**Kick-off: full-size humanoid robot**

University labs and visitor centres want an adult-sized electric humanoid that walks on level indoor floors, greets people and carries light goods. The labs will run their own motion software on it, so joints, wiring and battery must be easy to reach. We plan 30 robots a year.

Targets:
- 31 driven body axes, which the labs' software expects, plus two bought five-finger hands. These mount by four M4 threads on a 31.5 mm circle and a 20 mm pilot.
- At least 1.55 m tall. It must walk through an opening 2.0 m high and 0.8 m wide with its arms hanging.
- No more than 75 kg with battery, so that two people can handle it on a hoist. The labs' hoists use M8 eye bolts.
- 3 kg in each hand, held at least 0.5 m from the shoulder.
- 48 V system, 330 W average draw, two hours between charges, charged in place.
- Dry rooms, 10 to 35 °C.

Safety:
- Visitors will lean on it. A sideways push of 200 N on the head must leave no lasting bend.
- On an emergency stop, by button or by radio, it must go down under control. Raised arms must not drop once the power is off.
- Stop button, key switch and charging socket are standard 22 mm panel types, within reach from behind.

The battery must come out without taking the arms off.

We are a small robot builder with our own machine shop. Two limits apply. We will not commission hardened production tooling for single parts at this volume, and the machines we have for body panels take nothing longer than 350 mm.

---

**What the joints must carry**

I size for 65 kg plus 6 kg of load: 71 × 9.81 = 697 N on one foot.

- Ankle pitch, weight at the toe edge, 165 mm ahead of the axis: 697 × 0.165 = 115 N m, briefly.
- Ankle roll, weight at the sole's side, 48 mm out: 33 N m.
- Knee, one leg, thigh tilted 30°: 697 × 0.37 × sin 30° = 129 N m.
- Hip roll, one leg, hip axis 102 mm off centre: 71 N m.
- Shoulder, 3 kg held 604 mm out: 17.8 N m. With the arm's own weight I estimate 27 N m.
- Waist, bowed with both hands loaded: about 84 N m, also an estimate.

**Placing 31 axes**

1. **Six axes in each leg, seven in each arm, three in the waist, two in the neck.** That makes 31. Hip pitch to knee is 370 mm and knee to ankle 363 mm. The crown is at 1,750 mm.

2. **One drive plan in three diameters.** There are 23 drives of our own, 68, 84 and 104 mm across. Each has a frameless motor, a bought reducer with its crossed roller bearing, two encoders and a driver board. Four bought 42 mm servos turn neck and forearms, and four linear actuators tilt the wrists.

3. **Planetary gears at hip roll, hip pitch and knee, strain wave gears elsewhere.** Hip roll, hip pitch and knee should reach 400°/s. At 35:1 the motor turns at 2,333 rpm; at the arms' 100:1 it would need 6,667. The leg motor gives 3.1 × 35 = 108 N m continuous and 9.2 × 35 = 322 N m peak before losses, so I rate the drive at 100 and 300.

**Keeping the feet light**

4. **The knee drive sits 132 mm below the hip and works the knee through a rod.** On the knee axis it would add (370/132)² = 7.9 times as much inertia about the hip. Crank and lever are both 50 mm and stay parallel, so torque passes 1:1. At both ends of the 130° travel the rod's lever arm falls to 21.1 mm, and the peak force is 300/0.0211 = 14.2 kN. The needle bearings carry 20 kN static. The rod eye's two walls, 140 mm² together, see 101 MPa.

5. **Two 68 mm drives in each shin share the ankle.** One such drive peaks at 70 N m and one 84 mm drive at 107, both short of 115. Two on parallel rods give 140 N m in pitch. In roll they give 42 N m continuous, against 33.

6. **The waist shares two 84 mm drives in the same way.** One gives 52 N m continuous, too little for the bow; two give 104.

7. **The hip yaw bearing is larger than its drive needs.** The whole leg hangs on it. Roll and pitch at peak together tilt it with √(300² + 300²) = 424 N m. A 74 mm track rated 24 kN bears 24 × 37 = 888 N m.

**Arms that stay up, legs that go down**

8. **Pin brakes in 13 drives: shoulders, upper arms, elbows, waist and hip yaw.** The pin catches a star that slips under disc springs, so it may drop in at speed. In the 68 mm drives, 160 N on two faces at 9 mm radius and a friction of 0.15 hold 0.43 N m at the motor, 43 N m at the joint.

9. **The stop relay first has the robot crouch, then opens the contactor 2 s later.** Hip roll, hip pitch, knees and ankles have no brakes: locked straight legs would tip the robot over.

**Frame and skin**

10. **The main links of legs, waist and arms are 7075-T6, milled from billet.** Die castings would need the hardened tooling that the brief rules out. Pins that run in needle bearings are hardened steel.

11. **Covers are printed in PETG, mostly with 2 to 2.4 mm walls, then painted.** The thigh shell would be 398 mm long, so I split it at 802 mm above the floor and bond on the top. The visor is polycarbonate, formed over a simple tool from 3.2 mm sheet, which thins to about 2.4 mm.

12. **The neck is sized by the push.** 200 N at 140 mm above the pitch axis puts 37 N m into the bracket's foot, which is 9 mm thick and 23 mm wide net of its screw holes: about 120 MPa. The top plate, 24 × 5 mm beside its cable slots, sees about 135 MPa. Both are 6061-T6, which yields near 275. The head carrier's 9 mm stem is of the same alloy and has a shorter lever. At the crown, 213 mm up, the push raises bracket and top plate to about 165 and 180 MPa.

**Power and leads**

13. **A 48 V, 14 Ah pack stands between the torso's side frames.** 672 Wh / 330 W = 2.04 h. Two fans cool the computers.

14. **Arm leads run through the hollow drives; leg leads hang in loops.** The arms' 4 mm lead passes bores of 8 and 10 mm. The legs' 7 mm leads cannot pass the 4 mm bore of a 104 mm drive, so they swing in two loops at each hip. The ankles' lead runs in a lane outside the knee, clear of the rod. Each drive has one keyed plug that also passes the supply on. A bare metal edge could chafe a lead until it shorts, so plastic liners with 1 mm walls sit in the cable holes of top plate, back plate and camera bracket.

**Making**

- Drive housings, shields and covers: turned, then drilled or milled. Rotor shafts: turned. Pilots centre every drive on its links, and diamond dowels carry the output torque.
- Links and frames: milled, with rounded pocket corners for the cutter.
- Brake stars and soles: laser-cut. Camera bracket and back plate: 3 mm 5052 sheet.
- Covers: printed, most of them in halves, with screw bosses that reach the frame.
- Cable liners: printed in PETG and glued into their plates on the bench.
- Bought: reducers, motors, bearings, servos, wrist actuators, hands, pack, computers, cameras.

**Assembly**

1. Build each drive on the bench.
2. Fit gussets and hip roll drives to the pelvis plate, then hip brackets. The yaw drives go in from below. Each bracket's two lowest screws follow, since the yaw bearing's rim passes where their heads stand. Add the columns.
3. Fit the deck with waist yaw drive and camera, then the finished legs and the pelvis covers.
4. Add waist yoke, cross and torso frame, then neck and head.
5. Fit flanks and arms.
6. Fit battery, belly, chest and back last. They come off again with the arms on.

**Check against the brief**

- 31 axes, hand flange: met; the hand takes four M4 on 31.5 mm and a 20 mm pilot.
- Height and opening: met, 1,750 mm tall (1,550 to 2,000) and about 670 mm wide (under 800).
- Mass: met at an estimated 65 kg against 75, before the changes below; to be weighed.
- 3 kg at 0.5 m: met at 604 mm with the hand straight: shoulder roll gives 31 N m continuous, against 27. Tilted 45°, the wrist goes slightly past its continuous limit: it gives 3.4 N m, against 2.8 for the load and 0.4 for the hand, and the load, 25 mm off the wrist's axis, puts another 0.7 N m on the same two actuators. One must push 213 N, so the new ones need more than today's 200.
- Two hours at 330 W: met by 2 % with a new pack, missed as it ages. At 80 % of capacity two hours take a 17.2 Ah pack, whose place has to be worked out; draw to be tested.
- 200 N on the head: carrier, bracket and top plate hold; the skull's two screws and the neck servos' bearings and gears are to be tested. Standing free, the robot has to step aside at about 55 N: 638 N × 0.146 m / 1.68 m. Until it does so in a test at 200 N, it may meet visitors only on two lines from its hoist posts to an overhead rail, with a bar that spreads them clear of the head.
- Stop: missed at forearm and wrist, which have no brakes, so a raised hand may sag. The forearm servos need brakes and the wrist actuators self-locking screws; what these cost in length and speed has to be worked out. The rest of a raised arm stays up, since shoulder roll holds 43 N m against 27; the brakes' friction is to be tested. The controlled crouch is to be tested. It must end in a posture that holds without power, as the legs then go limp; which one is still to be found.
- 22 mm controls, charging in place, M8 hoist posts, battery access, 350 mm panels: met. Controls and socket sit in the back, 1,175 mm up; the posts leave 19 mm of thread; the battery comes out in front; the longest cover is 346 mm.
- Joints and wiring: covers unscrew and drives unplug; changing a drive has to be tried.
- 30 a year: no part of ours needs hardened tooling; shop hours are still to be added up.
- Walking: to be tested.
- 10 to 35 °C: missed on paper, and to be tested once cured. I estimate the hottest transistor on the 68 mm drive's board just over its 150 °C limit; the board needs transistors with lower losses.

Weak spots that must go:
- If the pack fails outright or the key is turned off, the legs fold without the crouch. A backup battery must carry legs, motion computer, stop relay and contactor through it; its size and place have to be worked out.
- The other cable holes in metal, and the drives' cable tubes, have no grommets, so a lead can chafe and short there. Each gets one, or a flared plastic mouth where the leads nearly fill the bore, as in the waist yaw drive.
- Covers and frame meet before some joints reach the ends of their travel, and the model has no end stops. Hips, waist and wrists need them; until then the controller must hold hip yaw to 37° and hip pitch to 105° forward, and avoid the corners of waist and wrist travel.

Weak spots that stay open:
- A crouch with the thighs tilted beyond about 50° exceeds the knees' continuous rating. The controller must limit its time by the motors' thermistors.
- The lightest press fits depend on close bores, which must be gauged.

**Next steps**

1. Choose main and backup battery, servos, actuators and transistors, and check the top plate for a fall into the lines.
2. Draw them, the end stops and the remaining grommets into the model that follows, which has none of these changes yet and also lacks the lines, their bar and the rail.
3. Release it only then: all seven changes hold it up.

design.py (build123d, millimetres) builds the pieces and their assembly, and ends with product, the parts list, where each made piece names the folder of its shop programs. Part 1 of 5:

FILE: design.py
"""Full-size electric humanoid: 31 body axes and two five-finger hands. z is up, +x its left, and it faces -y."""
import math
from bisect import bisect
from collections import defaultdict, namedtuple
from dataclasses import dataclass, replace
from functools import cache
from itertools import accumulate

from build123d import *


LEFT, BACK, UP = Vector(1, 0, 0), Vector(0, 1, 0), Vector(0, 0, 1)
SIDES = {"left": 1, "right": -1}

# Skeleton
ANKLE_Z, KNEE_Z, HIP_Z, HIP_ROLL_Z = 62, 425, 795, 893
LEG_X, HIP_X, SHOULDER_X, FLANK_X = 98, 102, 255, 165
HIP_YAW_Z, WAIST_YAW_Z, WAIST_Z, SHOULDER_Z, NECK_PITCH_Z = 881, 1007, 1062, 1400, 1537
HIP_ROLL_Y, HIP_PITCH_X = 60, 104  # output faces of these drives
UPPER_ARM_LENGTH, FOREARM_LENGTH = 305, 204
ARM_SPREAD, ELBOW_BEND = 5, 20
THIGH_LENGTH, SHIN_LENGTH = HIP_Z - KNEE_Z, KNEE_Z - ANKLE_Z

# Holes and fits
CLEARANCE = {2: 2.4, 3: 3.4, 4: 4.5, 5: 5.5, 6: 6.6, 8: 9}
COUNTERBORE = {3: 6.2, 4: 7.6, 5: 9.2, 6: 11}
CAP_HEAD = {2: (3.8, 1.5), 3: (5.5, 2.5), 4: (7, 3), 5: (8.5, 4), 6: (10, 5), 8: (13, 6)}  # ISO 4762: head, key
BUTTON_HEAD = {5: (9.5, 2.75, 3), 6: (10.5, 3.3, 4)}  # ISO 7380: head, height, key
SCREW_LENGTHS = (5, 6, 8, 10, 12, 16, 20, 25, 30, 35, 40)
TIP_ROOM = 1.5  # thread left beyond the tip of a screw
COUNTERSINK_D = 13.44  # ISO 10642 M6
LEAD_IN, PLAY, GRIP, PIN_GRIP, END_PLAY, GLUE_GAP = 0.3, 0.03, 0.02, 0.03, 0.1, 0.06
WAVE_GRIP = 0.04  # u6 in the wave generator's H7 bore: the fit carries the motor's torque
NEEDLE_GRIP = 0.03  # R6, the seat of a drawn needle cup in light metal
PILOT_HEIGHT, CABLE_HOLE, THROUGH = 2, 14, 600
SEAM, BOSS_D, BOSS_BORE, BOSS_FLOOR, TAPPING_PILOT, TAB = 0.5, 10, 6.5, 3, 2.3, 3


# A brake's slip clutch: seat, groove and thickness of its DIN 471 circlip; the star's diameter and thickness;
# bore, outside and free height of the disc springs, how many lie in one another, the height that they are pressed to, and the N of each
Clutch = namedtuple("Clutch", "seat groove clip star_d star bore outside free springs fitted newtons")
SMALL_CLUTCH, MEDIUM_CLUTCH = Clutch(17, 16.2, 1, 37, 1, 17.3, 27.7, 1, 2, 1, 80), Clutch(20, 19, 1.2, 40, 1.5, 20.4, 31.7, 1.1, 3, 1.4, 81)


@dataclass(frozen=True)
class Drive:
    """A joint drive. z = 0 is its output face and the body lies below."""
    d: int
    circle: int  # bolt circle of the housing
    screw: int
    count: int
    out_screw: int
    out_circle: int
    dowel: int  # two on the output's bolt circle
    rear_screw: int
    flange: int
    flange_height: int  # 0: the output bearing's inner ring is the flange
    spigot: int  # on the output bearing; it locates the link that carries the drive
    track: int  # where the output bearing's rollers run
    pilot: int  # on the output flange and on the cover
    plate: int  # thickness of the link that carries the drive
    roller_width: int
    reducer_width: int
    stator: int
    head: float  # the winding stands out of the stack by this much at each end
    stack: int
    rotor: int
    hub: int
    shaft: int
    tube: int
    race_z: int  # front of the motor's front bearing, from the housing's face
    housing_length: int
    leads: float
    plug: tuple  # width, height, and the length of its socket
    edge: float  # chamfer of the cover
    clutch: Clutch = None
    rear_count: int = 4
    variant: str = ""
    own: tuple = ()  # the pieces in which the variant differs from the plain drive of its size

    race = property(lambda self: self.shaft + 9)  # 6802 and 6803
    bearing = property(lambda self: {15: "6802", 17: "6803"}[self.shaft])
    roller_z = property(lambda self: -self.plate - 1)
    reducer_z = property(lambda self: self.roller_z - self.roller_width)
    housing_z = property(lambda self: self.reducer_z - self.reducer_width)
    shield_z = property(lambda self: self.housing_z - self.housing_length)
    length = property(lambda self: SHIELD_FLANGE + COVER_LENGTH - self.shield_z)
    inner_width = property(lambda self: -self.reducer_z - self.flange_height)
    out_thread = property(lambda self: min(self.inner_width, 14))
    dowels = property(lambda self: mirrored([(self.out_circle / 2, 0)]))
    dowel_length = property(lambda self: 12 if self.d == SMALL.d else DOWEL_LENGTH)
    stator_depth = property(lambda self: HOUSING_WALL + HEAD_GAP + self.head)
    motor_end = property(lambda self: self.housing_length - self.stator_depth - self.stack - self.head)  # from the end shield's face
    rotor_z = property(lambda self: -self.stator_depth - (self is LARGE))
    rear_screws = property(lambda self: ring(self.circle, self.rear_count))
    rear_sunk = property(lambda self: self.rear_screw * (2 if self is YAW else 1))
    port = property(lambda self: self.stator / 2 - 2)
    port_z = property(lambda self: -SHIELD_LENGTH - BOARD - self.plug[1] / 2)
    board = property(lambda self: self.stator - 2)
    board_screws = property(lambda self: [(0, way * (self.stator / 2 - 4.5)) for way in (1, -1)])
    leads_at = property(lambda self: polar((self.stator - self.leads) / 2 - HEAD_INSET, LEAD_ANGLE))

    def piece(self, name):
        return f"{name} {self.d}" + f" {self.variant}" * (name in self.own)


SMALL = Drive(d=68, circle=60, screw=3, count=6, out_screw=4, out_circle=30, dowel=4, rear_screw=3, flange=40, flange_height=0, spigot=52, track=42, pilot=18, plate=6,
              roller_width=3, reducer_width=15, stator=50, head=4.5, stack=13, rotor=30, hub=22, shaft=15, tube=10, race_z=4, housing_length=29, leads=3.5,
              plug=(15, 7, 7), edge=0.5, clutch=SMALL_CLUTCH)
MEDIUM = Drive(d=84, circle=74, screw=4, count=6, out_screw=5, out_circle=40, dowel=5, rear_screw=4, flange=52, flange_height=5, spigot=64, track=58, pilot=24, plate=7,
               roller_width=8, reducer_width=15, stator=64, head=4.5, stack=13, rotor=40, hub=28, shaft=17, tube=12, race_z=4, housing_length=25, leads=3.5,
               plug=SMALL.plug, edge=2, clutch=MEDIUM_CLUTCH)
LARGE = Drive(d=104, circle=93, screw=5, count=8, out_screw=5, out_circle=54, dowel=6, rear_screw=4, flange=66, flange_height=0, spigot=80, track=68, pilot=30, plate=8,
              roller_width=5, reducer_width=24, stator=82, head=5.5, stack=25, rotor=58, hub=24, shaft=17, tube=6, race_z=-1, housing_length=35, leads=6,
              plug=(21, 8.5, 10), edge=2.5)
ANKLE = replace(SMALL, housing_length=25, clutch=None, variant="ankle", own=("Housing", "Rotor shaft", "Cable tube"))
# The leg hangs on the hip yaw's bearing: 12 wide and 24 kN static, it bears a tilt of 890 N m, against 424 with hip roll and pitch both at their peaks
YAW = replace(MEDIUM, flange_height=0, spigot=85, track=74, plate=4, roller_width=12, edge=4, rear_count=6, variant="yaw",
              own=("Housing", "End shield", "Drive cover", "Cable tube", "Roller ring outer", "Roller ring inner", "Strain wave ring", "Strain wave output", "Strain wave input"))
YAW_RIM_D, YAW_RIM, YAW_CIRCLE, YAW_SCREWS, YAW_THREAD, FLUTE = 100, 9, 93, 10, 8, 6  # its bearing's rim is screwed to the hip bracket from below
RACE_WIDTH, RACE_LIP, RACE_PLAY, WAVE, WAVE_FREE, SHIELD_LAND, INSULATOR = 5, 1, 0.02, 1, 1.5, 7, 0.5
HOUSING_WALL, HEAD_GAP, HEAD_INSET, HEAD_GROOVE = 1, 0.5, 2, 13  # round the winding heads
SHIELD_FLANGE, SHIELD_LENGTH, COVER_LENGTH, COVER_FLOOR, BOARD = 2, 8, 15, 2, 1.6
PLUG_LENGTH, SOCKET_WALL, LATCH_HALF, BARB, LEAD_ANGLE, LEAD_SLEEVE = 16, 0.8, 1.4, 0.5, 135, (3.6, 4, 12)
BACK_ENTRY_D, BACK_ENTRY_X, BACK_ENTRY = 4.2, 6, 1
DOWEL_LENGTH, DOWEL_PROUD, NOSE, SUN_HEX, SUN_SHANK = 16, 5, (6.5, 11), 11, 12
DIAMOND_PLAY, DIAMOND_LAND, DIAMOND_ANGLE = 0.02, 1 / 4, 30  # a dowel's relieved end: ground to f7, its lands as a part of its diameter, its flats
CIRCLIP_Z, STAR_Z, DISC_SPRING, SOLENOID_D, BRAKE_PIN, BRAKE_AT = 2.5, 4, 0.4, 7, 2.5, (-18, 0)  # the brake, from the end shield's face
CODE_RING, CODE_RING_Z, MAGNET_HUB, MAGNET_HUB_Z = (15, 28, 1.5), -6.8, 4.5, -14.6  # encoders, from the end shield's face
PLANET_STAGES = ((1, 20, 30, 4, 12), (0.7, 18, 45, 3, 5))  # from the output: module, teeth of sun and planet, planets, width; 5:1 and 7:1
SERVO_D, SERVO_LENGTH, SERVO_OUT, SERVO_REAR, SERVO_PILOT, SERVO_LINK = 42, 38, 20, 34, 12, 5  # bought drive of neck and forearm

# Gearing: what is bought, ratio, rated and peak N m, degrees a second, brake, grams of ring, output, input and both bearing rings
Gearing = namedtuple("Gearing", "drive kind ratio rated peak speed brake grams")
LEG_GEAR = Gearing(LARGE, "planetary", 35, 100, 300, 400, False, (520, 460, 10, 255, 350))
BODY_GEAR = Gearing(MEDIUM, "strain wave", -100, 52, 107, 240, True, (255, 50, 80, 180, 165))
ARM_GEAR = Gearing(SMALL, "strain wave", -100, 31, 70, 300, True, (185, 30, 50, 80, 88))
ANKLE_GEAR = ARM_GEAR._replace(drive=ANKLE, brake=False)
YAW_GEAR = BODY_GEAR._replace(drive=YAW, grams=(255, 50, 80, 295, 480))

# Rods. A ball end: ball, neck, collar, eye, width, stud length, its thread and thread length, thread and reach of the shank
BallEnd = namedtuple("BallEnd", "ball neck collar eye width stud thread screwed rod reach")
WAIST_END, ANKLE_END = BallEnd(18, 9.5, 14, 26, 7.5, 12, 8, 8, 8, 34), BallEnd(13, 7.5, 11, 20, 5.5, 7.5, 8, 6, 6, 28)
WRIST_END = BallEnd(10, 4, 6, 13, 3, 8, 4, 3.9, 0, 10)
ROD_THREAD, ROD_SPARE, TOMMY_HOLE, TOMMY_INSET, LOCK_NUT = 12, 8, 3.2, 8.5, {6: (10, 3.2), 8: (13, 4)}  # ISO 4035: across flats, height

# Legs. Places are (y, z) from the link's upper axis, and x from the leg's middle
KNEE_LEVER, KNEE_LEVER_ANGLE, KNEE_DRIVE_Z, KNEE_ROD_WIDTH, KNEE_ROD_DEPTH = 50, 115, -132, 14, 18
ROD_PIN_D, ROD_NEEDLES, ROD_EYE, ROD_SLOT, CRANK_SCREW = 16, (22, 12), 16, 15, -16  # HN1612, 20 kN static; the rod's peak is 14.2 kN
ROD_PIN_GRIP = 0.04  # the rod's pins and the crank's journal stay tight in warm aluminium
KNEE_PIN_D, KNEE_NEEDLES, KNEE_WASHER, KNEE_CAP_D, KNEE_CAP = 20, (26, 16), (36, 1.5), 52, 5
SHIN_HALF, CHEEK_X, CHEEK, COLUMN_WEB, END_THREAD = 25, 26, 8, 7, 14
CRANK_WEB, CRANK_PIN, WASHER_X = SHIN_HALF - ROD_SLOT / 2, 40, CHEEK_X - KNEE_WASHER[1] - END_PLAY
KNEE_PIN, KNEE_HUB_D, KNEE_HUB, KNEE_LANE = (KNEE_PIN_D, CHEEK_X + CHEEK), 25, 3, 2.5  # the ankles' lead bends round this hub
JOURNAL_D, JOURNAL_SEAT, BUSH_D = 15.975, 41, 18  # ISO 3547 bush: 16 f7 in 18 H7
THIGH_POSTS, POST_D, POST_SPIGOT = ((0, -200), (0, -262)), 18, 14
THIGH_TAB, THIGH_BOSS, OVAL_BOSS = (44, -61), (24, -235), (12, -61)
INNER_THIGH_BOSS, THIGH_HALF = (14, -225), 54
ANKLE_DRIVES, ANKLE_LEVER, ANKLE_LEVER_ANGLE, ANKLE_CRANK = ((4, -103), (-12.5, -177)), 40, -9, 6
SHIN_FRONT_BOSSES, SHIN_BACK_BOSS, CALF_BOSS_Z, SHANK_HALF = ((-20, -55), (-7, -318)), (10, -62), -226, 14
ANKLE_CROSS, ANKLE_EAR, EAR_HALF, HEEL_HALF, HEEL_GAP, SOLE, FOOT_PLATE, FOOT_HALF = 12, 11, 11, 19.5, 9.5, 6, 10, 35
ROLL_DROP, TRUNNION_D, ANKLE_NEEDLES, ANKLE_WASHER = 14, 12, (16, 10), (6.4, 18, 1.6)
ANKLE_PIN = (TRUNNION_D, ANKLE_CROSS + ANKLE_EAR + 2 * END_PLAY)  # its end washers run clear of the ears
CROSS_WASHER = (24, 1.5)  # a thrust washer on each face of the ankle and waist crosses, whose sizes count over the washers
SHOE_SCREWS = ((-60, 12.5), (20, 12.5))  # (y, height)

# Pelvis and torso
PELVIS_BACK, DECK_SCREWS, DECK_DOWEL, DECK_SLOT = 81, (-36, -12, 12, 36), 24, 6
GUSSET_X, GUSSET, GUSSET_TOP_SCREWS, GUSSET_BACK_SCREWS, JUNCTION_SCREW = 47, 9, (-20, 5, 30), (-10, -38), 32
CRADLE_WALL, CRADLE_FRONT, CRADLE_SLOPE, CRADLE_SEAT, CRADLE_THREAD = 8, 14, 38, 3.5, 9
CRADLE_TOP, YAW_PORT = LARGE.track / 2 + 1, 360 / YAW_SCREWS
PELVIS_CAMERA_Z, SHIELD_SCREW_Z, BRACKET_Y, BRACKET_HALF, BRACKET_SCREW = 942, 898, -64, 29, (21, -50)
PELVIS_BOSS, IMU_Z, SMALL_BOX_SCREW = (36, 980), 886, 17
SHEET, BEND_RADIUS = 3, 3
WAIST_CROSS, WAIST_EAR, WAIST_LEVER, WAIST_CRANK, WAIST_DRIVE_Z, YOKE_BASE = (50, 26), 14, 50, 8, 101, 9
WAIST_NEEDLES, WAIST_PIN, WAIST_PIN_SEAT = (18, 12), 28, 9.5
BASE_Z, BASE, BASE_HALF, BASE_SCREWS = 45, 12, 68, (-27, -9, 9, 27)
SHELF_Z, SHELF, FRAME_X, FRAME, FRAME_FRONT, FRAME_BACK, FRAME_TOP, TOP_PLATE = 1208, 8, 89, 8, -88, 70, 1444, 5
CHEEK_SCREWS, FRAME_SCREWS, TOP_SCREWS, BACK_SCREWS = (-50, -26, 32), (-76, -10, 56), (-22, 22), (1235, 1310, 1385)
BATTERY, BATTERY_Y, BATTERY_SCREWS = (168, 80, 190), -46, ((45, -76), (-45, -76), (45, -56), (-45, -56))
COMPUTER, COMPUTER_AT, COMPUTER_SCREWS = (80, 100, 40), (44, 1282), ((-22, -43), (22, 43))
FAN, FAN_DEPTH, FAN_AT, FAN_SCREWS = 60, 15, (44, 1368), ((-25, -25), (25, 25))  # 60 mm fan, holes 50 apart
POWER_BOARD, POWER_BOARD_Z, POWER_BOARD_SCREWS, STANDOFF = (150, 76), 1282, (70, 33), 12
POWER_PLUGS = {"left arm": (38, -38), "left waist": (19, -38), "right waist": (-19, -38), "right arm": (-38, -38), "neck": (57, -38), "contactor": (-11, 38), "battery": (11, 38),
               "CAN": (0, 4), "legs": (0, -24), "left computer": (75, 18), "right computer": (-75, 18), "left fan": (44, 32), "right fan": (-44, 32),
               "stop": (-57, 32)}  # (x, z) from the power board's middle; those on its edges lie flat
SHELF_BOXES, SHELF_BOX_SCREW = {"Contactor": (-36, 12), "Stop relay": (40, 12)}, 22
CONTROLS, CONTROL_Z, CONTROL_D, CONTROL_PANEL = {"Main switch": 48, "Stop button": 0, "Charge socket": -48}, 1175, 22, 4  # IEC 60947-5-1 holes
HOIST_X, HOIST_POST = 76, 30  # M8 sockets for the hoist's eye bolts
CHEST_TABS, CHEST_TAB_Y, BELLY_TAB, BELLY_BOSS_X, FLANK_BOSSES, COLLAR_BOSS = (1275, 1345), {-1: -78, 1: 58}, (-52, 1185), 45, (1275, 1335), (72, 22)
BELLY_Z, FLANK, CHEST_SLOT, COLLAR_CAMERA_Z = 1122, (87, 1222, 1454), (126, 1310), 1466
FLANK_BUMPER_Z, CHEST_RECESS, CHEST_LINE = 1258, ((68, 1366, 8), (86, 1392, 8), (58, 1408, 20)), ((92, 1176), (138, 1216), (166, 1219))
PELVIS_PANEL = ((36, 891, 8), (68, 958, 10), (54, 977, 8))
BELLY_ARCH = ((139, BELLY_Z), (116, 1160), (88, 1190), (48, 1204), (0, 1207))
CARRIER_FRONT, CARRIER_BACK, CARRIER_SPAN, CARRIER_HALF = -52, 53, (103, 175), 16
NECK_LINK, CARRIER_STEM, CARRIER_WALL = 9, 75, 5
HEAD_CAMERA_Z, SKULL_BOSSES, CARRIER_WINDOW = 146, (115, 151), (64, 44)  # above the neck's pitch axis

# Cable clips and fuse boxes
CLIP_BAND, CLIP_WIDTH, CLIP_REACH, CLIP_SPACER = 0.8, 7, 5, (3.2, 6, 20)
HIP_CLIP, KNEE_CLIP, SHIN_CLIP, YAW_CLIP_X, FRAME_CLIP, YOKE_CLIP, ARM_CLIP = (13, -68), (22, -298), (-30, -42), 26, (47, 10), (63, 7), (13, -55)
COVER_CLIP, HIP_LEAD_WAY = LARGE.stator / 2 + 4.5, (46, 919)
JUNCTION, GLAND, GLANDS = (28, 28), (11, 5), {"hip pitch": (18, 21), "knee": (18, 8)}
ANKLE_FUSE, ANKLE_FUSE_Z, ANKLE_FUSE_SCREW = (18, 18), -203, 22
LINER, LINER_RIM, NECK_SLOT, NECK_SLOT_X, BACK_SLOT, BACK_SLOT_Z, CAMERA_LEAD_Z = 1, 2, (40, 22), 38, (58, 20), 1363, 920  # lined cable holes

# Arms
ROLL_FACE_Y, TWIST_REAR_Z, SHOULDER_FLANGE, YOKE_FLANGE, YOKE_ARM = 35, -48, 7, 9, (46, 56)
PITCH_FACE_X, TWIST_Z, YOKE_LIP = FRAME_X + FRAME + MEDIUM.length, TWIST_REAR_Z - SMALL.length, 3.5
ELBOW_FACE_X, UPPER_FLANGE, UPPER_LINK, UPPER_HALF, UPPER_BOSSES = 34, 8, 12, 20, ((27, -145), (27, -195))
BARREL_R, BARREL_END, ELBOW_HALF, UPPER_SCREWS = 38.5, {-1: 41.5, 1: 33.5}, 53, {-1: (-15, -208), 1: (-15, -140)}
ELBOW_LINK, FOREARM_REAR_Z, ELBOW_FLANGE = 7, -52, 6
FOREARM_TWIST_Z = FOREARM_REAR_Z - SERVO_LENGTH
SPINE_HALF, SPINE_WALL, FOREARM_BOSSES, FOREARM_SCREWS = 21, 4, ((-17, -122), (-17, -158)), ((-28, -64), (-28, -88))
SPINE_X, SPLITTER_Z, SPLITTER_SCREW = -13.2, -139, 15
WRIST_LEVER, WRIST_LUG, WRIST_TOP_Z, WRIST_FORK, WRIST_PIN, HAND_Z = 15, 4, -107, 6, 4, -27
HAND_CIRCLE, HAND_FLANGE = 31.5, 40  # bolt circle and rim of ISO 9409-1-31.5
KNUCKLE, FINGER_PITCH, FINGER_WIDTH, THUMB_ROOT, THUMB_KNUCKLE = (2, -124), 21, 17, (-24, -26, -56), (-26, -26)
THUMB_TURN = {1: 10, -1: 65}
FINGERTIP_X, THUMB_TIP_Z, FINGER_PINS, FINGER_LINK = -48, -22, ((-7, -20), (-12, -39), (-40, -40)), (7, -13)

# Edges of the covers, seen from the front
VISOR_Y, CHIN_Z, JAW_Z, BROW_Z, COLLAR_CAMERA_Y, STOP_BUTTON_Y, STOP_PAD = -44, 1529, 1539, 1737, -89, 111, 14
BROW_WINDOW, MICROPHONE_D, MICROPHONE_Z, SHOULDER_LINE = (90, 21), 5.5, 1553, ((56, 1446), (104, 1444), (150, 1431))
FACE_Y, FACE_LEAN, CAMERA_SURROUND, FLANK_RIM_D, SLEEVE_LINE = -79, 4, (108, 40), 98, 17
WRIST_VENT_Z, WELT_Z, INSTEP_LINE, ROD_NOTCH = -187, 18, ((37, 19), (20, 47)), (18, 5)
THIGH_TOP = ((-60, 716), (4, 729), (30, 745, 20), (40, 772), (72, 862))
THIGH_OVAL = ((112, 785), (106, 768), (96, 724), (90, 662), (87, 606), (94, 562))
VENT_AT, VENT_PITCH, VENT_D, KNEE_PAD = (85, 760), 6, 3.4, ((-24, KNEE_Z), (-52, 326))
THIGH_HOLLOW, CALF_HOLLOW = ((2, KNEE_Z), (25, 493), (33, 548, 14), (120, 548)), ((0, KNEE_Z), (48, 327), (50, 285, 10), (120, 285))  # (y, z)
SHOULDER_DISC, SHOULDER_RAISE, CUFF_R, ELBOW_SLOT, THIGH_PEAK_Z, OVAL_FLAT_Y = 56, 120, 27, (-24, 14), 802, 71

# Skins: rows of (z, x0, x1, y0, y1
Skin = namedtuple("Skin", "rows seam closed wall", defaults=(0, False, 2.4))
HEAD = Skin(((1518, -30, 30, -70, 30, 2.8), (1526, -41, 41, -78, 40, 2.8), (1540, -53, 53, -86, 54, 2.8), (1570, -64, 64, -90, 72, 2.6), (1605, -73, 73, -94, 86, 2.6),
             (1645, -79, 79, -96, 94, 2.6), (1680, -80, 80, -94, 95, 2.6), (1710, -76, 76, -86, 88, 2.5), (1730, -66, 66, -72, 73, 2.4),
             (1743, -49, 49, -54, 50, 2.3), (1750, -22, 22, -30, 16, 2.2)), seam=-8, closed=True)
COLLAR = Skin(((1444, -112, 112, -92, 88, 2.3), (1462, -112, 112, -85, 82, 2.3), (1474, -99, 99, -75, 73, 2.3), (1484, -69, 69, -59, 60, 2.2),
               (1494, -56, 56, -51, 53, 2.1), (1530, -45, 45, -42, 44, 2), (1548, -42, 42, -40, 42, 2)))
TORSO = Skin(((1052, -103, 103, -52, 78, 4.5), (1066, -111, 111, -66, 82, 4.5), (1096, -120, 120, -84, 88, 4.2), (1120, -137, 137, -94, 94, 4),
              (1180, -152, 152, -108, 106, 4), (1230, -164, 164, -116, 114, 4.2), (1320, -164, 164, -120, 120, 4.6), (1400, -164, 164, -113, 116, 4.8),
              (1440, -163, 163, -100, 102, 4.8), (1460, -159, 159, -78, 80, 4.6), (1468, -150, 150, -52, 54, 4.4)), closed=True)
PELVIS = Skin(((886, -38, 38, -76, 100, 4), (900, -53, 53, -84, 108, 4), (930, -70, 70, -91, 112, 4.2), (960, -84, 84, -92, 112, 4),
               (985, -86, 86, -88, 108, 3.6), (998, -81, 81, -80, 100, 3.4)), closed=True)
# Leg skins: x from the leg's middle
THIGH = Skin(((457, -40, 42, -66, 40, 4.5), (485, -40, 54, -67, 42, 4.2), (520, -39, 74, -69, 45, 3.8), (560, -39, 96, -73, 50, 3.6),
              (620, -38, 121, -79, 65, 3.4), (690, -38, 129, -77, 76, 3.3), (750, -37, 124, -68, 70, 3.2), (795, -36, 113, -67, 67, 3.9),
              (830, -34, 104, -58, 58, 4.2), (848, -30, 99, -39, 39, 4.2), (855, -24, 93, -20, 20, 4.2)), closed=True)
SHIN = Skin(((72, -28, 28, -26, 26, 4), (100, -29, 29, -32, 34, 3.8), (140, -32, 32, -44, 46, 3.6), (185, -43, 43, -57, 60, 4),
             (225, -47, 47, -64, 67, 4.6), (300, -47, 47, -64, 70, 5), (350, -47, 47, -60, 66, 4.8), (385, -44, 44, -56, 52, 4.6),
             (410, -43, 43, -50, 40, 4.6)), seam=4, wall=2)
SHOE = Skin(((6, -48, 48, -165, 75, 3), (18, -48, 48, -163, 75, 3), (28, -44, 44, -140, 73, 3), (38, -38, 38, -92, 70, 3), (46, -33, 33, -56, 66, 3)), seam=-20, wall=2)
# Arm skins: from the shoulder's roll axis; the forearm from the elbow; the palm from the wrist
SHOULDER = Skin(((-120, -44, 44, -43, 43, 2.8), (-80, -45, 45, -47, 44, 3.2), (-40, -46, 46, -54, 44, 4), (0, -46, 46, -55, 44, 4.2), (20, -42, 42, -55, 43, 4.2),
                 (33, -33, 33, -53, 42, 4.2), (42, -21, 21, -47, 38, 4), (46, -10, 10, -37, 29, 3.5)), closed=True)
UPPER_ARM = Skin(((-290, -40, 37, -30, 30, 4), (-255, -40, 38, -38, 37, 3.8), (-215, -41, 41, -41, 41, 3.2), (-170, -43, 43, -43, 43, 3), (-122, -44, 44, -43, 43, 2.8)))
FOREARM = Skin(((-199, -30, 30, -30, 30, 2), (-175, -33, 33, -33, 33, 2.3), (-135, -39, 38, -37, 37, 2.6), (-95, -43, 41, -39, 39, 2.7),
                (-72, -43, 42, -36, 36, 2.8), (-55, -42, 42, -29, 29, 3)), wall=2)
PALM = Skin(((-116, -12, 16, -43, 43, 4), (-90, -14, 20, -43, 43, 3.6), (-60, -17, 24, -39, 39, 3), (-42, -22, 25, -31, 31, 2.4), (-27, -22, 22, -22, 22, 2)))


# ---------------------------------------------------------------- sketches and sculpted bodies
def side_plane(x):
    """Sketch in (y, z); extrudes toward +x."""
    return Plane.YZ.offset(x)


def front_plane(y):
    """Sketch in (x, z); extrudes forward, toward -y."""
    return Plane.XZ.offset(-y)


def level(z):
    return Plane.XY.offset(z)


def polar(radius, angle, centre=(0, 0)):
    return (centre[0] + radius * math.cos(math.radians(angle)), centre[1] + radius * math.sin(math.radians(angle)))


def ring(diameter, count):
    """A bolt circle that is symmetric about both of its axes."""
    return [polar(diameter / 2, (k + 0.5) * 360 / count) for k in range(count)]


def corners(x, y):
    return [(x, y), (-x, y), (-x, -y), (x, -y)]


def mirrored(points):
    """The whole outline from its right half."""
    return [*points, *((-p[0], *p[1:]) for p in reversed(points) if p[0])]


def outline(plane, *points):
    """A polygon; a third number rounds that corner."""
    with BuildSketch(plane) as sketch:
        area = sum(a[0] * b[1] - a[1] * b[0] for a, b in zip(points, points[1:] + points[:1]))
        Polygon(*[p[:2] for p in points][:: 1 if area > 0 else -1], align=None)
        for x, y, radius in (p for p in points if len(p) == 3):
            fillet(sketch.vertices().sort_by_distance((x, y, 0))[0], radius)
    return sketch.sketch


def window(plane, u0, u1, v0, v1, radius=0):
    return outline(plane, *[(u, v, radius) if radius else (u, v) for u, v in ((u0, v0), (u1, v0), (u1, v1), (u0, v1))])


def discs(plane, diameter, points=((0, 0),)):
    with BuildSketch(plane) as sketch:
        with Locations(*points):
            Circle(diameter / 2)
    return sketch.sketch


def slots(plane, length, width, points, angle=0):
    with BuildSketch(plane) as sketch:
        with Locations(*points):
            SlotOverall(length, width, rotation=angle)
    return sketch.sketch


def hexagon(plane, across):
    with BuildSketch(plane) as sketch:
        RegularPolygon(across / 2, 6, major_radius=False)
    return sketch.sketch


def lobes(plane, *circles):
    """The outline that a belt takes counter-clockwise round circles (u, v, radius); a negative radius is a hollow, 0 a corner."""
    runs = []
    for a, b in zip(circles, circles[1:] + circles[:1]):
        normal = math.degrees(math.atan2(b[1] - a[1], b[0] - a[0]) - math.acos((a[2] - b[2]) / math.dist(a[:2], b[:2])))
        runs.append((polar(a[2], normal, a), polar(b[2], normal, b), normal))
    with BuildSketch(plane) as sketch:
        with BuildLine():
            for before, after, circle in zip(runs[-1:] + runs, runs, circles):
                if circle[2]:
                    turn = (after[2] - before[2]) % math.copysign(360, circle[2])
                    ThreePointArc(before[1], polar(circle[2], before[2] + turn / 2, circle), after[0])
                Line(*after[:2])
        make_face()
    face = sketch.sketch.face()
    return face if face.normal_at().dot(plane.z_dir) > 0 else -face


def turned(*points):
    """A half section (radius, z) to revolve about z."""
    return outline(Plane.XZ, *points)


def cut(sketch, depth=None):
    """Takes a sketch out of the part being built: to a depth along its normal, or right through."""
    extrude(sketch, amount=depth or THROUGH, both=depth is None, mode=Mode.SUBTRACT)


def trim(sketch):
    """Keeps what lies within a sketch's outline."""
    extrude(sketch, amount=THROUGH, both=True, mode=Mode.INTERSECT)


def holes(plane, points, diameter, depth):
    """Holes into the face that the plane lies on. Tapped holes have their major diameter."""
    with Locations(*[plane.location * Pos(*p) for p in points]):
        Cylinder(diameter / 2, depth, align=(Align.CENTER, Align.CENTER, Align.MAX), mode=Mode.SUBTRACT)


def screw_holes(plane, points, size, depth, sunk=0):
    holes(plane, points, CLEARANCE[size], depth)
    if sunk:
        holes(plane, points, COUNTERBORE[size], sunk)


def seat(plane, diameter, depth, centre=(0, 0)):
    """An H7 bore with its lead-in, into the face that the plane lies on."""
    place, r = plane.location * Pos(*centre), diameter / 2
    half = outline(Plane(place * Plane.XZ.location), (0, 0), (r + LEAD_IN, 0), (r, -LEAD_IN), (r, -depth), (0, -depth))
    revolve(half, Axis(place.position, plane.z_dir), mode=Mode.SUBTRACT)


def facing(origin, normal, x_dir=None):
    return Plane(origin, x_dir=x_dir or (BACK if abs(normal[0]) > 0.9 else LEFT), z_dir=normal)


def section(z, x0, x1, y0, y1, n, seam, side):
    """The outline at height z, widest at y = seam. n: 2 an ellipse, 3 full, 6 nearly square."""
    x, half, edges = (x0 + x1) / 2, (x1 - x0) / 2, []
    for deep in (y1 - seam, y0 - seam):
        turns = [k * math.pi / 400 for k in range(401)]
        rise = [abs(math.sin(t)) ** (2 / n) if 0 < k < 400 else 0 for k, t in enumerate(turns)]
        fine = [Vector(x + half * math.copysign(abs(math.cos(t)) ** (2 / n), math.cos(t)), seam + deep * r, z) for t, r in zip(turns, rise)]
        run = [0, *accumulate((b - a).length for a, b in zip(fine, fine[1:]))]
        spots = [(bisect(run, s := run[-1] * k / 12) - 1, s) for k in range(1, 12)]
        points = [fine[0], *(fine[i] + (fine[i + 1] - fine[i]) * ((s - run[i]) / (run[i + 1] - run[i])) for i, s in spots), fine[-1]]
        ways = [Vector(0, way * math.copysign(run[-1] / 12, deep), 0) for way in (1, -1)]
        edges.append(Edge.make_spline(points, ways, parameters=list(range(13)), scale=False))
    return Wire([edges[side < 0], Edge.make_line((x0, seam, z), (x1, seam, z))] if side else edges)


def even(rows, count=22):
    """Rows at even steps, on curves that pass through the given ones and never overshoot them."""
    steps = [math.hypot(b[0] - a[0], max(abs(v - u) for u, v in zip(a[1:5], b[1:5]))) for a, b in zip(rows, rows[1:])]
    rates = [[(v - u) / h for u, v in zip(a, b)] for a, b, h in zip(rows, rows[1:], steps)]
    slopes = [rates[0], *([2 * p * q / (p + q) if p * q > 0 else 0 for p, q in zip(a, b)] for a, b in zip(rates, rates[1:])), rates[-1]]
    out = []
    for i in range(count):
        s, k = i * sum(steps) / (count - 1), 0
        while k < len(steps) - 1 and s > steps[k]:
            s, k = s - steps[k], k + 1
        t, h = s / steps[k], steps[k]
        out.append([(1 + 2 * t) * (1 - t) ** 2 * a + t * (1 - t) ** 2 * h * p + t * t * (3 - 2 * t) * b + t * t * (t - 1) * h * q
                    for a, b, p, q in zip(rows[k], rows[k + 1], slopes[k], slopes[k + 1])])
    return out


@cache
def body(skin, wall=0.0, side=0):
    """The smooth solid of a skin; with wall, the room inside it; with side, only its front (-1) or back (1) half."""
    rows = [list(r) for r in skin.rows]
    if wall:
        for k, row in enumerate(rows):
            below, above = skin.rows[max(k - 1, 0)], skin.rows[min(k + 1, len(rows) - 1)]
            for i in range(1, 5):
                row[i] += wall * math.hypot(1, (above[i] - below[i]) / (above[0] - below[0])) * (1 if i % 2 else -1)
        rows[0][0] -= 0.5
        rows[-1][0] += -wall if skin.closed else 0.5
    seam = skin.seam + side * (-1 if wall else SEAM / 2)
    with BuildPart() as solid:
        loft([Face(section(*row, seam, side)) for row in even(rows)], clean=False)
    return solid.part


def hollow(outside, room, posts=(), ribs=(), tapped=()):
    """A cover of one wall. posts: planes on the frame, each with a boss out to the wall and a sunk M3 screw in it;
    ribs: (sketch, thickness); tapped: bosses with a pilot hole for a screw that cuts its own thread."""
    with BuildPart() as cover:
        add(outside)
        with BuildPart(mode=Mode.SUBTRACT):
            add(room)
            for plane in (*posts, *tapped):
                cut(discs(plane, BOSS_D), THROUGH)
            for sketch, thickness in ribs:
                cut(sketch, thickness)
        sink_screws(posts)
        for plane in tapped:
            extrude(discs(plane, BOSS_D - 2), -SEAM)  # bridges the seam
            cut(discs(plane.offset(-SEAM), TAPPING_PILOT), 9.5)
    return cover.part


def shell(skin, side=0, posts=(), ribs=(), tapped=()):
    return hollow(body(skin, 0, side), body(skin, skin.wall, side), posts, ribs, tapped)


def patch(skin, keep, posts):
    """The part of a skin that lies within a solid, on its bosses."""
    with BuildPart() as cover:
        add(shell(skin, 0, posts))
        with BuildPart(mode=Mode.INTERSECT):
            add(keep)
            for plane in posts:
                extrude(discs(plane.offset(-1), BOSS_D + 1), 100)
    return cover.part


def sink_screws(posts):
    for plane in posts:
        cut(discs(plane.offset(BOSS_FLOOR), BOSS_BORE), THROUGH)
        cut(discs(plane, CLEARANCE[3]), BOSS_FLOOR)


def other_hand(piece):
    with BuildPart() as part:
        mirror(piece, Plane.YZ)
    return part.part


# ---------------------------------------------------------------- standard parts
def make_cap_screw(size, length):
    head, key = CAP_HEAD[size]
    with BuildPart() as part:
        revolve(turned((0, -length), (size / 2, -length), (size / 2, 0), (head / 2, 0), (head / 2, size), (0, size)))
        hex_socket(size, key, 0.55 * size)
    return part.part


def hex_socket(top, key, depth):
    cut(hexagon(level(top), key), -depth)


def make_nut(size, across, height):
    with BuildPart() as part:
        extrude(hexagon(Plane.XY, across), height)
        cut(discs(Plane.XY, size))
    return part.part


def make_countersunk_screw():
    with BuildPart() as part:
        revolve(turned((0, -16), (3, -16), (3, 3 - COUNTERSINK_D / 2), (COUNTERSINK_D / 2, 0), (0, 0)))
        hex_socket(0, 4, 2.6)
    return part.part


def make_tapping_screw():
    with BuildPart() as part:
        revolve(turned((0, -9.5), (0.3, -9.5), (1.45, -7.2), (1.45, 0), (2.75, 0), (2.75, 1.4), (1.8, 2.4), (0, 2.4)))
        for u, v in ((1.4, 0.35), (0.35, 1.4)):
            cut(window(level(2.4), -u, u, -v, v), -1.3)
    return part.part


def make_button_screw(size, length):
    head, height, key = BUTTON_HEAD[size]
    with BuildPart() as part:
        with BuildSketch(Plane.XZ):
            with BuildLine():
                Polyline((0.6 * key, height), (0, height), (0, -length), (size / 2, -length), (size / 2, 0), (head / 2, 0), (head / 2, 0.4))
                RadiusArc((0.6 * key, height), (head / 2, 0.4), size)
            make_face()
        revolve()
        hex_socket(height, key, 0.6 * height)
    return part.part


def make_sleeve(bore, outside, width):
    """Bearing rings, needle bearings, magnet rings, standoffs and washers: from z = 0 up."""
    with BuildPart() as part:
        extrude(discs(Plane.XY, outside), width)
        cut(discs(Plane.XY, bore))
    return part.part


def make_dowel(d, length):
    with BuildPart() as part:
        extrude(discs(Plane.XY, d), length)
        chamfer(part.edges().filter_by(GeomType.CIRCLE), d / 10)
    return part.part


def make_diamond_dowel(m):
    """Its free end bears on two lands, along y only: it carries torque, and takes up an error in the distance of the holes"""
    d, land, slope = m.dowel - DIAMOND_PLAY, m.dowel * DIAMOND_LAND, math.tan(math.radians(DIAMOND_ANGLE))
    half = (land + math.sqrt(d ** 2 - land ** 2) * slope) / 2
    with BuildPart() as part:
        add(make_dowel(m.dowel, m.dowel_length))
        with BuildSketch(level(m.dowel_length)) as diamond:
            Polygon((half, 0), (0, half / slope), (-half, 0), (0, -half / slope), align=None)
            Circle(d / 2, mode=Mode.INTERSECT)
        cut(discs(level(m.dowel_length), m.dowel + 1) - diamond.sketch, -DOWEL_PROUD - m.flange_height)
    return part.part


def make_o_ring(bore):
    with BuildPart() as part:
        Torus(bore / 2 + 0.5, 0.5)
    return part.part


def make_cable_clip(d):
    """A P-clip. Its screw stands at the origin, and the cable runs beside it along y"""
    x, z = d / 2 + CLIP_REACH, d / 2 + CLIP_BAND
    with BuildPart() as part:
        extrude(discs(Plane.XZ, 2 * z, [(x, z)]), CLIP_WIDTH / 2, both=True)
        extrude(lobes(Plane.XY, (0, 0, CLIP_WIDTH / 2), (x + 1, -CLIP_WIDTH / 2, 0), (x + 1, CLIP_WIDTH / 2, 0)), 2 * CLIP_BAND)
        cut(discs(Plane.XZ, d, [(x, z)]))
        cut(discs(Plane.XY, CLEARANCE[3]))
    return part.part


def make_cable_liner(length, width, plate):
    """Glued into a plate's cable hole, it keeps the leads off the metal's edges. Its rim lies on z = 0"""
    def edge(more):
        return slots(Plane.XY, length + more, width + more, [(0, 0)], 90) if length > width else discs(Plane.XY, width + more)
    with BuildPart() as part:
        extrude(edge(2 * LINER_RIM), LINER)
        extrude(edge(-GLUE_GAP), -plate - LINER)
        cut(edge(-2 * LINER))
        fillet([e for k in (0, -1) for e in part.faces().sort_by(Axis.Z)[k].edges()], 0.3)
    return part.part


def make_ball_stud(end):
    """The ball at the origin, the stud toward -z. Its neck widens to a collar, and a key in the ball's top screws it in."""
    top, neck = end.ball * 0.3, -math.sqrt(end.ball ** 2 - end.neck ** 2) / 2 + 0.1
    with BuildPart() as part:
        Sphere(end.ball / 2)
        split(bisect_by=level(top), keep=Keep.BOTTOM)
        revolve(turned((0, neck), (end.neck / 2, neck), (end.collar / 2, 1 - end.stud), (end.collar / 2, -end.stud), (0, -end.stud)))
        extrude(discs(level(-end.stud), end.thread), -end.screwed)
        hex_socket(top, end.thread / 2 + 1, top)
    return part.part


def add_eye(end, shank, reach):
    """An eye about z whose shank runs along +x."""
    Cylinder(end.eye / 2, end.width)
    extrude(window(side_plane(0), -shank / 2 + 1, shank / 2 - 1, -end.width / 2, end.width / 2), end.eye / 2 + 2)
    extrude(discs(side_plane(end.eye / 2 + 2), shank), reach - end.eye / 2 - 2)
    Sphere((end.ball + PLAY) / 2, mode=Mode.SUBTRACT)


def make_rod_end(end):
    with BuildPart() as part:
        add_eye(end, end.rod + 4, end.reach)
        holes(side_plane(end.reach), [(0, 0)], end.rod, ROD_THREAD + 2)
    return part.part


# ---------------------------------------------------------------- joint drives
def spigot(diameter, z, height):
    """Half section of a pilot that stands on z, from its root to its chamfered top."""
    r, way = (diameter - PLAY) / 2, math.copysign(LEAD_IN, height)
    return [(r, z), (r, z + height - way), (r - LEAD_IN, z + height)]


def housing_section(m):
    """The front bearing's outer ring slides in an H7 seat, against a wave washer under the lip."""
    r, bore, race, end = m.d / 2, m.stator / 2, (m.race + RACE_PLAY) / 2, -m.housing_length
    wall, floor, ledge = m.race_z - RACE_WIDTH, m.race_z + WAVE, bore - HEAD_INSET + HEAD_GAP
    lip = floor + RACE_LIP
    boss = [(race + 2, lip), (race + 2, 1)] if lip > 1 else []  # it reaches into the wave generator's dish
    return [(race - 2.5, lip), *boss, *spigot(m.stator, 0, 1)[::-1], (r, 0), (r, end), (bore + LEAD_IN, end), (bore, end + LEAD_IN), (bore, -m.stator_depth),
            (ledge, -m.stator_depth), (ledge, wall), (race + LEAD_IN, wall), (race, wall + LEAD_IN), (race, floor), (race - 2.5, floor)]


def head_groove(m):
    """The large motor's winding heads lie round the bearings, in a groove of the housing's wall and one of the end shield: its two radii."""
    outer = m.stator / 2 - HEAD_INSET + HEAD_GAP
    return outer - HEAD_GROOVE, outer


def make_housing(m):
    with BuildPart() as part:
        revolve(turned(*housing_section(m)))
        if m is LARGE:
            revolve(window(Plane.XZ, *head_groove(m), -m.stator_depth, -HOUSING_WALL), mode=Mode.SUBTRACT)
        if m is YAW:  # its long screws lie in open flutes
            with BuildSketch():
                with PolarLocations(m.d / 2, m.rear_count, start_angle=180 / m.rear_count):
                    SlotCenterToCenter(m.d - m.circle, FLUTE)
            extrude(amount=-m.housing_length, mode=Mode.SUBTRACT)
        else:
            holes(Plane.XY, ring(m.circle, m.count), m.screw, 12)
            holes(facing((0, 0, -m.housing_length), (0, 0, -1)), m.rear_screws, m.rear_screw, 12)
    return part.part


def shield_section(m):
    r, race, floor, land = m.d / 2, (m.race + RACE_PLAY) / 2, 1 - RACE_WIDTH, INSULATOR - SHIELD_LENGTH
    return [(race + LEAD_IN, 1), *spigot(m.stator, 0, 1)[::-1], (r, 0), (r, -SHIELD_FLANGE), *spigot(m.stator - 0.1, -SHIELD_FLANGE, SHIELD_FLANGE + land),
            (m.stator / 2 - SHIELD_LAND, land), (m.stator / 2 - SHIELD_LAND, floor - RACE_LIP), (race - 1.5, floor - RACE_LIP), (race - 1.5, floor), (race, floor), (race, 1 - LEAD_IN)]


def shield_groove(m):
    """For a 1 mm O-ring: radius of its floor, and its two flanks."""
    return m.stator / 2 - 0.8, -SHIELD_FLANGE - 2, -SHIELD_FLANGE - 3.3


def make_end_shield(m):
    floor, upper, lower = shield_groove(m)
    with BuildPart() as part:
        revolve(turned(*shield_section(m)))
        revolve(turned((floor, upper), (m.d, upper), (m.d, lower), (floor, lower)), mode=Mode.SUBTRACT)
        screw_holes(Plane.XY, m.rear_screws, m.rear_screw, SHIELD_FLANGE)
        cut(discs(Plane.XY, 2, m.board_screws))
        cut(discs(Plane.XY, m.leads + SEAM + END_PLAY, [m.leads_at]))
        if m is LARGE:
            revolve(window(Plane.XZ, *head_groove(m), m.motor_end - HEAD_GAP, 1), mode=Mode.SUBTRACT)
        else:
            cut(discs(Plane.XY, SOLENOID_D, [BRAKE_AT]))
    return part.part


def cover_section(m):
    r, bore, way = m.d / 2, m.stator / 2, m.tube / 2 + 0.25
    return [(bore + 0.5, 0), (r, 0), (r, m.edge - COVER_LENGTH), (r - m.edge, -COVER_LENGTH), *spigot(m.pilot, -COVER_LENGTH, -PILOT_HEIGHT),
            (way, -COVER_LENGTH - PILOT_HEIGHT), (way, COVER_FLOOR - COVER_LENGTH), (bore, COVER_FLOOR - COVER_LENGTH), (bore, -1)]


def make_drive_cover(m):
    """Its port is open to the rear, where a finger reaches the plug's latch; the port's sides take the lead's side pull off the socket."""
    width, height, socket = m.plug
    with BuildPart() as part:
        revolve(turned(*cover_section(m)))
        screw_holes(facing((0, 0, -COVER_LENGTH), (0, 0, -1)), m.rear_screws, m.rear_screw, COVER_LENGTH, m.rear_sunk)
        cut(window(level(SHIELD_FLANGE + m.port_z + height / 2 + 0.2), m.port - socket - 0.3, m.d, -width / 2 - 0.2, width / 2 + 0.2, 2.7), -COVER_LENGTH)
        if m is LARGE:  # for a cable clip
            tap((0, 0, -1), [(0, s * COVER_CLIP, -COVER_LENGTH) for s in (1, -1)], 3, 8)
    return part.part


def flange_section(m):
    r, bore, foot = m.flange / 2, (m.tube + GLUE_GAP) / 2, -m.flange_height
    return [(bore, PILOT_HEIGHT), *spigot(m.pilot, 0, PILOT_HEIGHT)[::-1], (r, 0), (r, foot), *spigot(m.pilot, foot, -PILOT_HEIGHT),
            (bore + LEAD_IN, foot - PILOT_HEIGHT), (bore, foot - PILOT_HEIGHT + LEAD_IN)]


def make_output_flange(m):
    with BuildPart() as part:
        revolve(turned(*flange_section(m)))
        screw_holes(Plane.XY, ring(m.out_circle, m.count), m.out_screw, m.flange_height)
        cut(discs(Plane.XY, m.dowel + GRIP, m.dowels))
    return part.part


def shaft_section(m):
    """z = 0 is the housing's front face. The magnets' collar runs close behind the front bearing, and shuts its sliding outer ring in."""
    journal, shoulder, hub, tail = m.shaft / 2 + 0.005, m.shaft / 2 + 1, (m.hub - GLUE_GAP) / 2, (CODE_RING[0] - GLUE_GAP) / 2
    front, rotor, shield = m.race_z - RACE_WIDTH, m.rotor_z, -m.housing_length
    hub_end, neck = (shield + STAR_Z + m.clutch.star + m.clutch.fitted, m.clutch.seat / 2) if m.clutch else (rotor - m.stack, shoulder)
    if m is LARGE:
        bore = SUN_HEX / 2 + 0.1
        nose = [(bore, 1), (journal - LEAD_IN, 1), (journal, 1 - LEAD_IN)]
    else:
        bore, r = m.tube / 2 + 0.5, (m.shaft - 1 + WAVE_GRIP) / 2
        nose = [(bore, NOSE[1]), (r - LEAD_IN, NOSE[1]), (r, NOSE[1] - LEAD_IN), (r, NOSE[0]), (journal - 0.15, NOSE[0]), (journal, NOSE[0] - 0.5)]
    return [*nose, (journal, front), (shoulder, front), (shoulder, front - SEAM), (hub + 1, front - SEAM), (hub + 1, rotor), (hub, rotor), (hub, hub_end + LEAD_IN),
            (hub - LEAD_IN, hub_end), (neck, hub_end), *[(neck, shield + 1 + neck - shoulder)] * (neck > shoulder), (shoulder, shield + 1), (journal, shield + 1),
            (journal, shield - RACE_WIDTH), (max(tail, journal - LEAD_IN), shield + CODE_RING_Z + CODE_RING[2]),
            *[(tail, shield + CODE_RING_Z + CODE_RING[2])] * (m.shaft > CODE_RING[0]), (tail, shield + CODE_RING_Z), (bore, shield + CODE_RING_Z)]


def circlip_groove(m):
    """DIN 471: radius of its floor, and its two flanks."""
    return m.clutch.groove / 2, CIRCLIP_Z + m.clutch.clip + END_PLAY - m.housing_length, CIRCLIP_Z - m.housing_length

def make_rotor_shaft(m):
    with BuildPart() as part:
        revolve(turned(*shaft_section(m)))
        if m is LARGE:
            cut(hexagon(level(1), SUN_HEX), -SUN_SHANK)  # it drives the sun wheel
        if m.clutch:
            floor, upper, lower = circlip_groove(m)
            revolve(turned((floor, upper), (m.hub, upper), (m.hub, lower), (floor, lower)), mode=Mode.SUBTRACT)
    return part.part


def make_cable_tube(m):
    return make_sleeve(m.tube - 2, m.tube, m.length + 2 * PILOT_HEIGHT)


def make_brake_star(m):
    """With the power off, the solenoid's spring drops its pin between these arms. The star then slips under its disc springs until the rotor stands.
    At a friction of 0.15 it holds 43 N m at an arm joint and 78 at a body joint."""
    with BuildPart() as part:
        with BuildSketch():
            for angle in (30, 90, 150):
                Rectangle(m.clutch.star_d + 2, 5, rotation=angle)
            Circle(m.clutch.star_d / 2, mode=Mode.INTERSECT)
            Circle(m.clutch.outside / 2 + 0.4)
            Circle(m.clutch.seat / 2 + END_PLAY, mode=Mode.SUBTRACT)
        extrude(amount=m.clutch.star)
    return part.part


def make_disc_spring(clutch):
    """At its free height. It is fitted on the flat of its curve, where 0.1 more or less changes the force by under a tenth."""
    inner, outer = clutch.bore / 2, clutch.outside / 2
    with BuildPart() as part:
        revolve(turned((outer, 0), (outer, DISC_SPRING), (inner, clutch.free), (inner, clutch.free - DISC_SPRING)))
    return part.part


def make_friction_washer(clutch, outside):
    return make_sleeve(clutch.seat + 0.2, outside, STAR_Z - CIRCLIP_Z - clutch.clip)


def make_wave_washer(m):
    """Three waves, at their free height. It preloads the motor's two bearings."""
    sheet = 0.3
    with BuildPart() as part:
        for k in range(12):
            angle, z = 30 * k, (0, sheet - 0.04, WAVE_FREE - sheet, sheet - 0.04)[k % 4]
            extrude(outline(level(z), (0, 0), polar(m.race, angle - 17), polar(m.race, angle + 17)), WAVE_FREE - 2 * z if k % 2 else sheet)
        trim(discs(Plane.XY, m.race - 0.5))
        cut(discs(Plane.XY, m.race - 4.5))
    return part.part


def make_circlip(m):
    floor = m.clutch.groove / 2
    with BuildPart() as part:
        extrude(discs(Plane.XY, 2 * floor + 4, [(0, -0.4)]), m.clutch.clip)
        extrude(discs(Plane.XY, 4, lugs := mirrored([(2.6, floor + 1.4)])), m.clutch.clip)
        cut(discs(Plane.XY, 2 * floor))
        cut(discs(Plane.XY, 1.7, lugs))
        cut(window(Plane.XY, -0.8, 0.8, 0, m.hub))
    return part.part


def make_brake_solenoid():
    """It stands on the driver board."""
    with BuildPart() as part:
        extrude(discs(Plane.XY, SOLENOID_D + GRIP), SHIELD_LENGTH + STAR_Z - 0.5)
        extrude(discs(Plane.XY, BRAKE_PIN), SHIELD_LENGTH + STAR_Z - 0.3)
    return part.part


def lead_notch(m, angle):
    return slots(Plane.XY, 2 * m.leads + 5, m.leads + SEAM, [polar(m.stator / 2, angle)], angle)


def make_driver_board(m):
    with BuildPart() as part:
        extrude(discs(Plane.XY, m.board), BOARD)
        cut(discs(Plane.XY, m.tube + 2))
        cut(discs(Plane.XY, 2.2, m.board_screws))
        cut(lead_notch(m, -LEAD_ANGLE))
    return part.part


def make_insulator(m):
    """It passes the board's heat to the end shield, and keeps the board's vias off it."""
    with BuildPart() as part:
        extrude(discs(Plane.XY, m.board + 1), INSULATOR)
        cut(discs(Plane.XY, m.stator - 2 * SHIELD_LAND - (2 if m is SMALL else m.leads)))
        cut(discs(Plane.XY, CLEARANCE[2], m.board_screws))
        cut(lead_notch(m, LEAD_ANGLE))
        if m is SMALL:
            extrude(discs(Plane.XY, SOLENOID_D + 4, [BRAKE_AT]), INSULATOR)
            cut(discs(Plane.XY, SOLENOID_D + 0.5, [BRAKE_AT]))
    return part.part


def make_magnet_hub(m):
    """The output encoder's magnet on its hub. A set screw holds it, so that board and shield can come off again."""
    with BuildPart() as part:
        extrude(discs(Plane.XY, m.tube + 5), MAGNET_HUB)
        cut(discs(Plane.XY, m.tube + PLAY))
        cut(discs(side_plane(0), 2, [(0, 1.4)]), -m.tube)
    return part.part


def make_set_screw():
    with BuildPart() as part:
        revolve(turned((0, -3), (0.5, -3), (1, -2.5), (1, 0), (0, 0)))
        hex_socket(0, 0.9, 1.5)
    return part.part


def make_stator(m):
    """The slotted stack, from z = 0 down, with a winding head at each end."""
    with BuildPart() as part:
        extrude(discs(Plane.XY, m.stator - GLUE_GAP), -m.stack)
        cut(discs(Plane.XY, m.rotor + 1))
        with BuildSketch():
            with PolarLocations(m.rotor / 2, 12, start_angle=15):
                Rectangle(m.stator - m.rotor - 12, 1.5)
        extrude(amount=-m.stack, mode=Mode.SUBTRACT)
        inner, outer = m.rotor / 2 + HEAD_INSET, m.stator / 2 - HEAD_INSET
        for z, end in ((0, m.head), (-m.stack, -m.stack - m.head)):
            revolve(turned((inner, z), (outer, z), (outer, end, 1), (inner, end, 1)))
    return part.part


def make_roller_outer(m):
    r, track, w, rise = m.d / 2, m.track / 2, m.roller_width, max(PILOT_HEIGHT, min(m.plate, m.inner_width - m.roller_width))
    with BuildPart() as part:
        revolve(turned((track, rise), *spigot(m.spigot, 0, rise)[::-1], (r, 0), (r, -w), (m.stator / 2 + 2, -w), (m.stator / 2 + 2, 1 - w), (track, 1 - w)))
        screw_holes(Plane.XY, ring(m.circle, m.count), m.screw, w)
    return part.part


def make_yaw_roller_outer():
    """z = 0 is its rim's front. The reducer's maker fastens the circular spline to its back."""
    r, rim, track, w, recess = YAW.d / 2, YAW_RIM_D / 2, YAW.track / 2, YAW.roller_width, YAW.stator / 2 + 2
    with BuildPart() as part:
        revolve(turned((track, YAW.plate), (r, YAW.plate), (r, 0), (rim, 0), (rim, -YAW_RIM), *spigot(YAW.spigot, -YAW_RIM, YAW_RIM - w),
                       (recess, -w), (recess, -YAW_RIM - SEAM), (track, -YAW_RIM - SEAM)))
        screw_holes(Plane.XY, ring(YAW_CIRCLE, YAW_SCREWS), YAW.screw, YAW_RIM)
    return part.part


def make_roller_inner(m):
    """z = 0 is its face. The reducer's maker centres the flexspline or the planet carrier in its bore, and fastens it."""
    with BuildPart() as part:
        extrude(discs(Plane.XY, m.track - 2 * PLAY), -m.inner_width)
        cut(discs(level(-m.inner_width), m.pilot), m.inner_width if m.flange_height else m.inner_width - 6)
        if m is YAW:
            revolve(window(Plane.XZ, MEDIUM.track / 2, m.d / 2, m.reducer_z, m.roller_z - YAW_RIM), mode=Mode.SUBTRACT)
        if not m.flange_height:
            revolve(turned((0, 0), *spigot(m.pilot, 0, PILOT_HEIGHT), (0, PILOT_HEIGHT)))
            cut(discs(Plane.XY, m.tube + GLUE_GAP))
        holes(Plane.XY, ring(m.out_circle, m.count), m.out_screw, m.out_thread)
        holes(Plane.XY, m.dowels, m.dowel - GRIP, m.dowel_length - DOWEL_PROUD - m.flange_height)
    return part.part


def make_reducer_ring(m):
    """The circular spline, or the ring gear of both planet stages."""
    with BuildPart() as part:
        revolve(turned((m.stator / 2, 0.8), *spigot(m.stator + 4, 0, 0.8)[::-1], (m.d / 2, 0), (m.d / 2, -m.reducer_width), (m.stator / 2, -m.reducer_width)))
        if m is YAW:
            tap((0, 0, -1), [(*p, -m.reducer_width) for p in m.rear_screws], m.rear_screw, YAW_THREAD)
        else:
            screw_holes(Plane.XY, ring(m.circle, m.count), m.screw, m.reducer_width)
    return part.part


def make_flexspline(m):
    r, bore, mouth = m.stator / 2 - 0.2, m.tube / 2 + 0.5, 1.5 - m.reducer_width
    with BuildPart() as part:
        revolve(turned((bore, PILOT_HEIGHT), *spigot(m.pilot, 0, PILOT_HEIGHT)[::-1], (r, 0, 1), (r, mouth), (r - 0.5, mouth), (r - 0.5, -0.5, 0.5),
                       (m.out_circle / 2, -0.5), (m.out_circle / 2, -3), (bore, -3)))
    return part.part
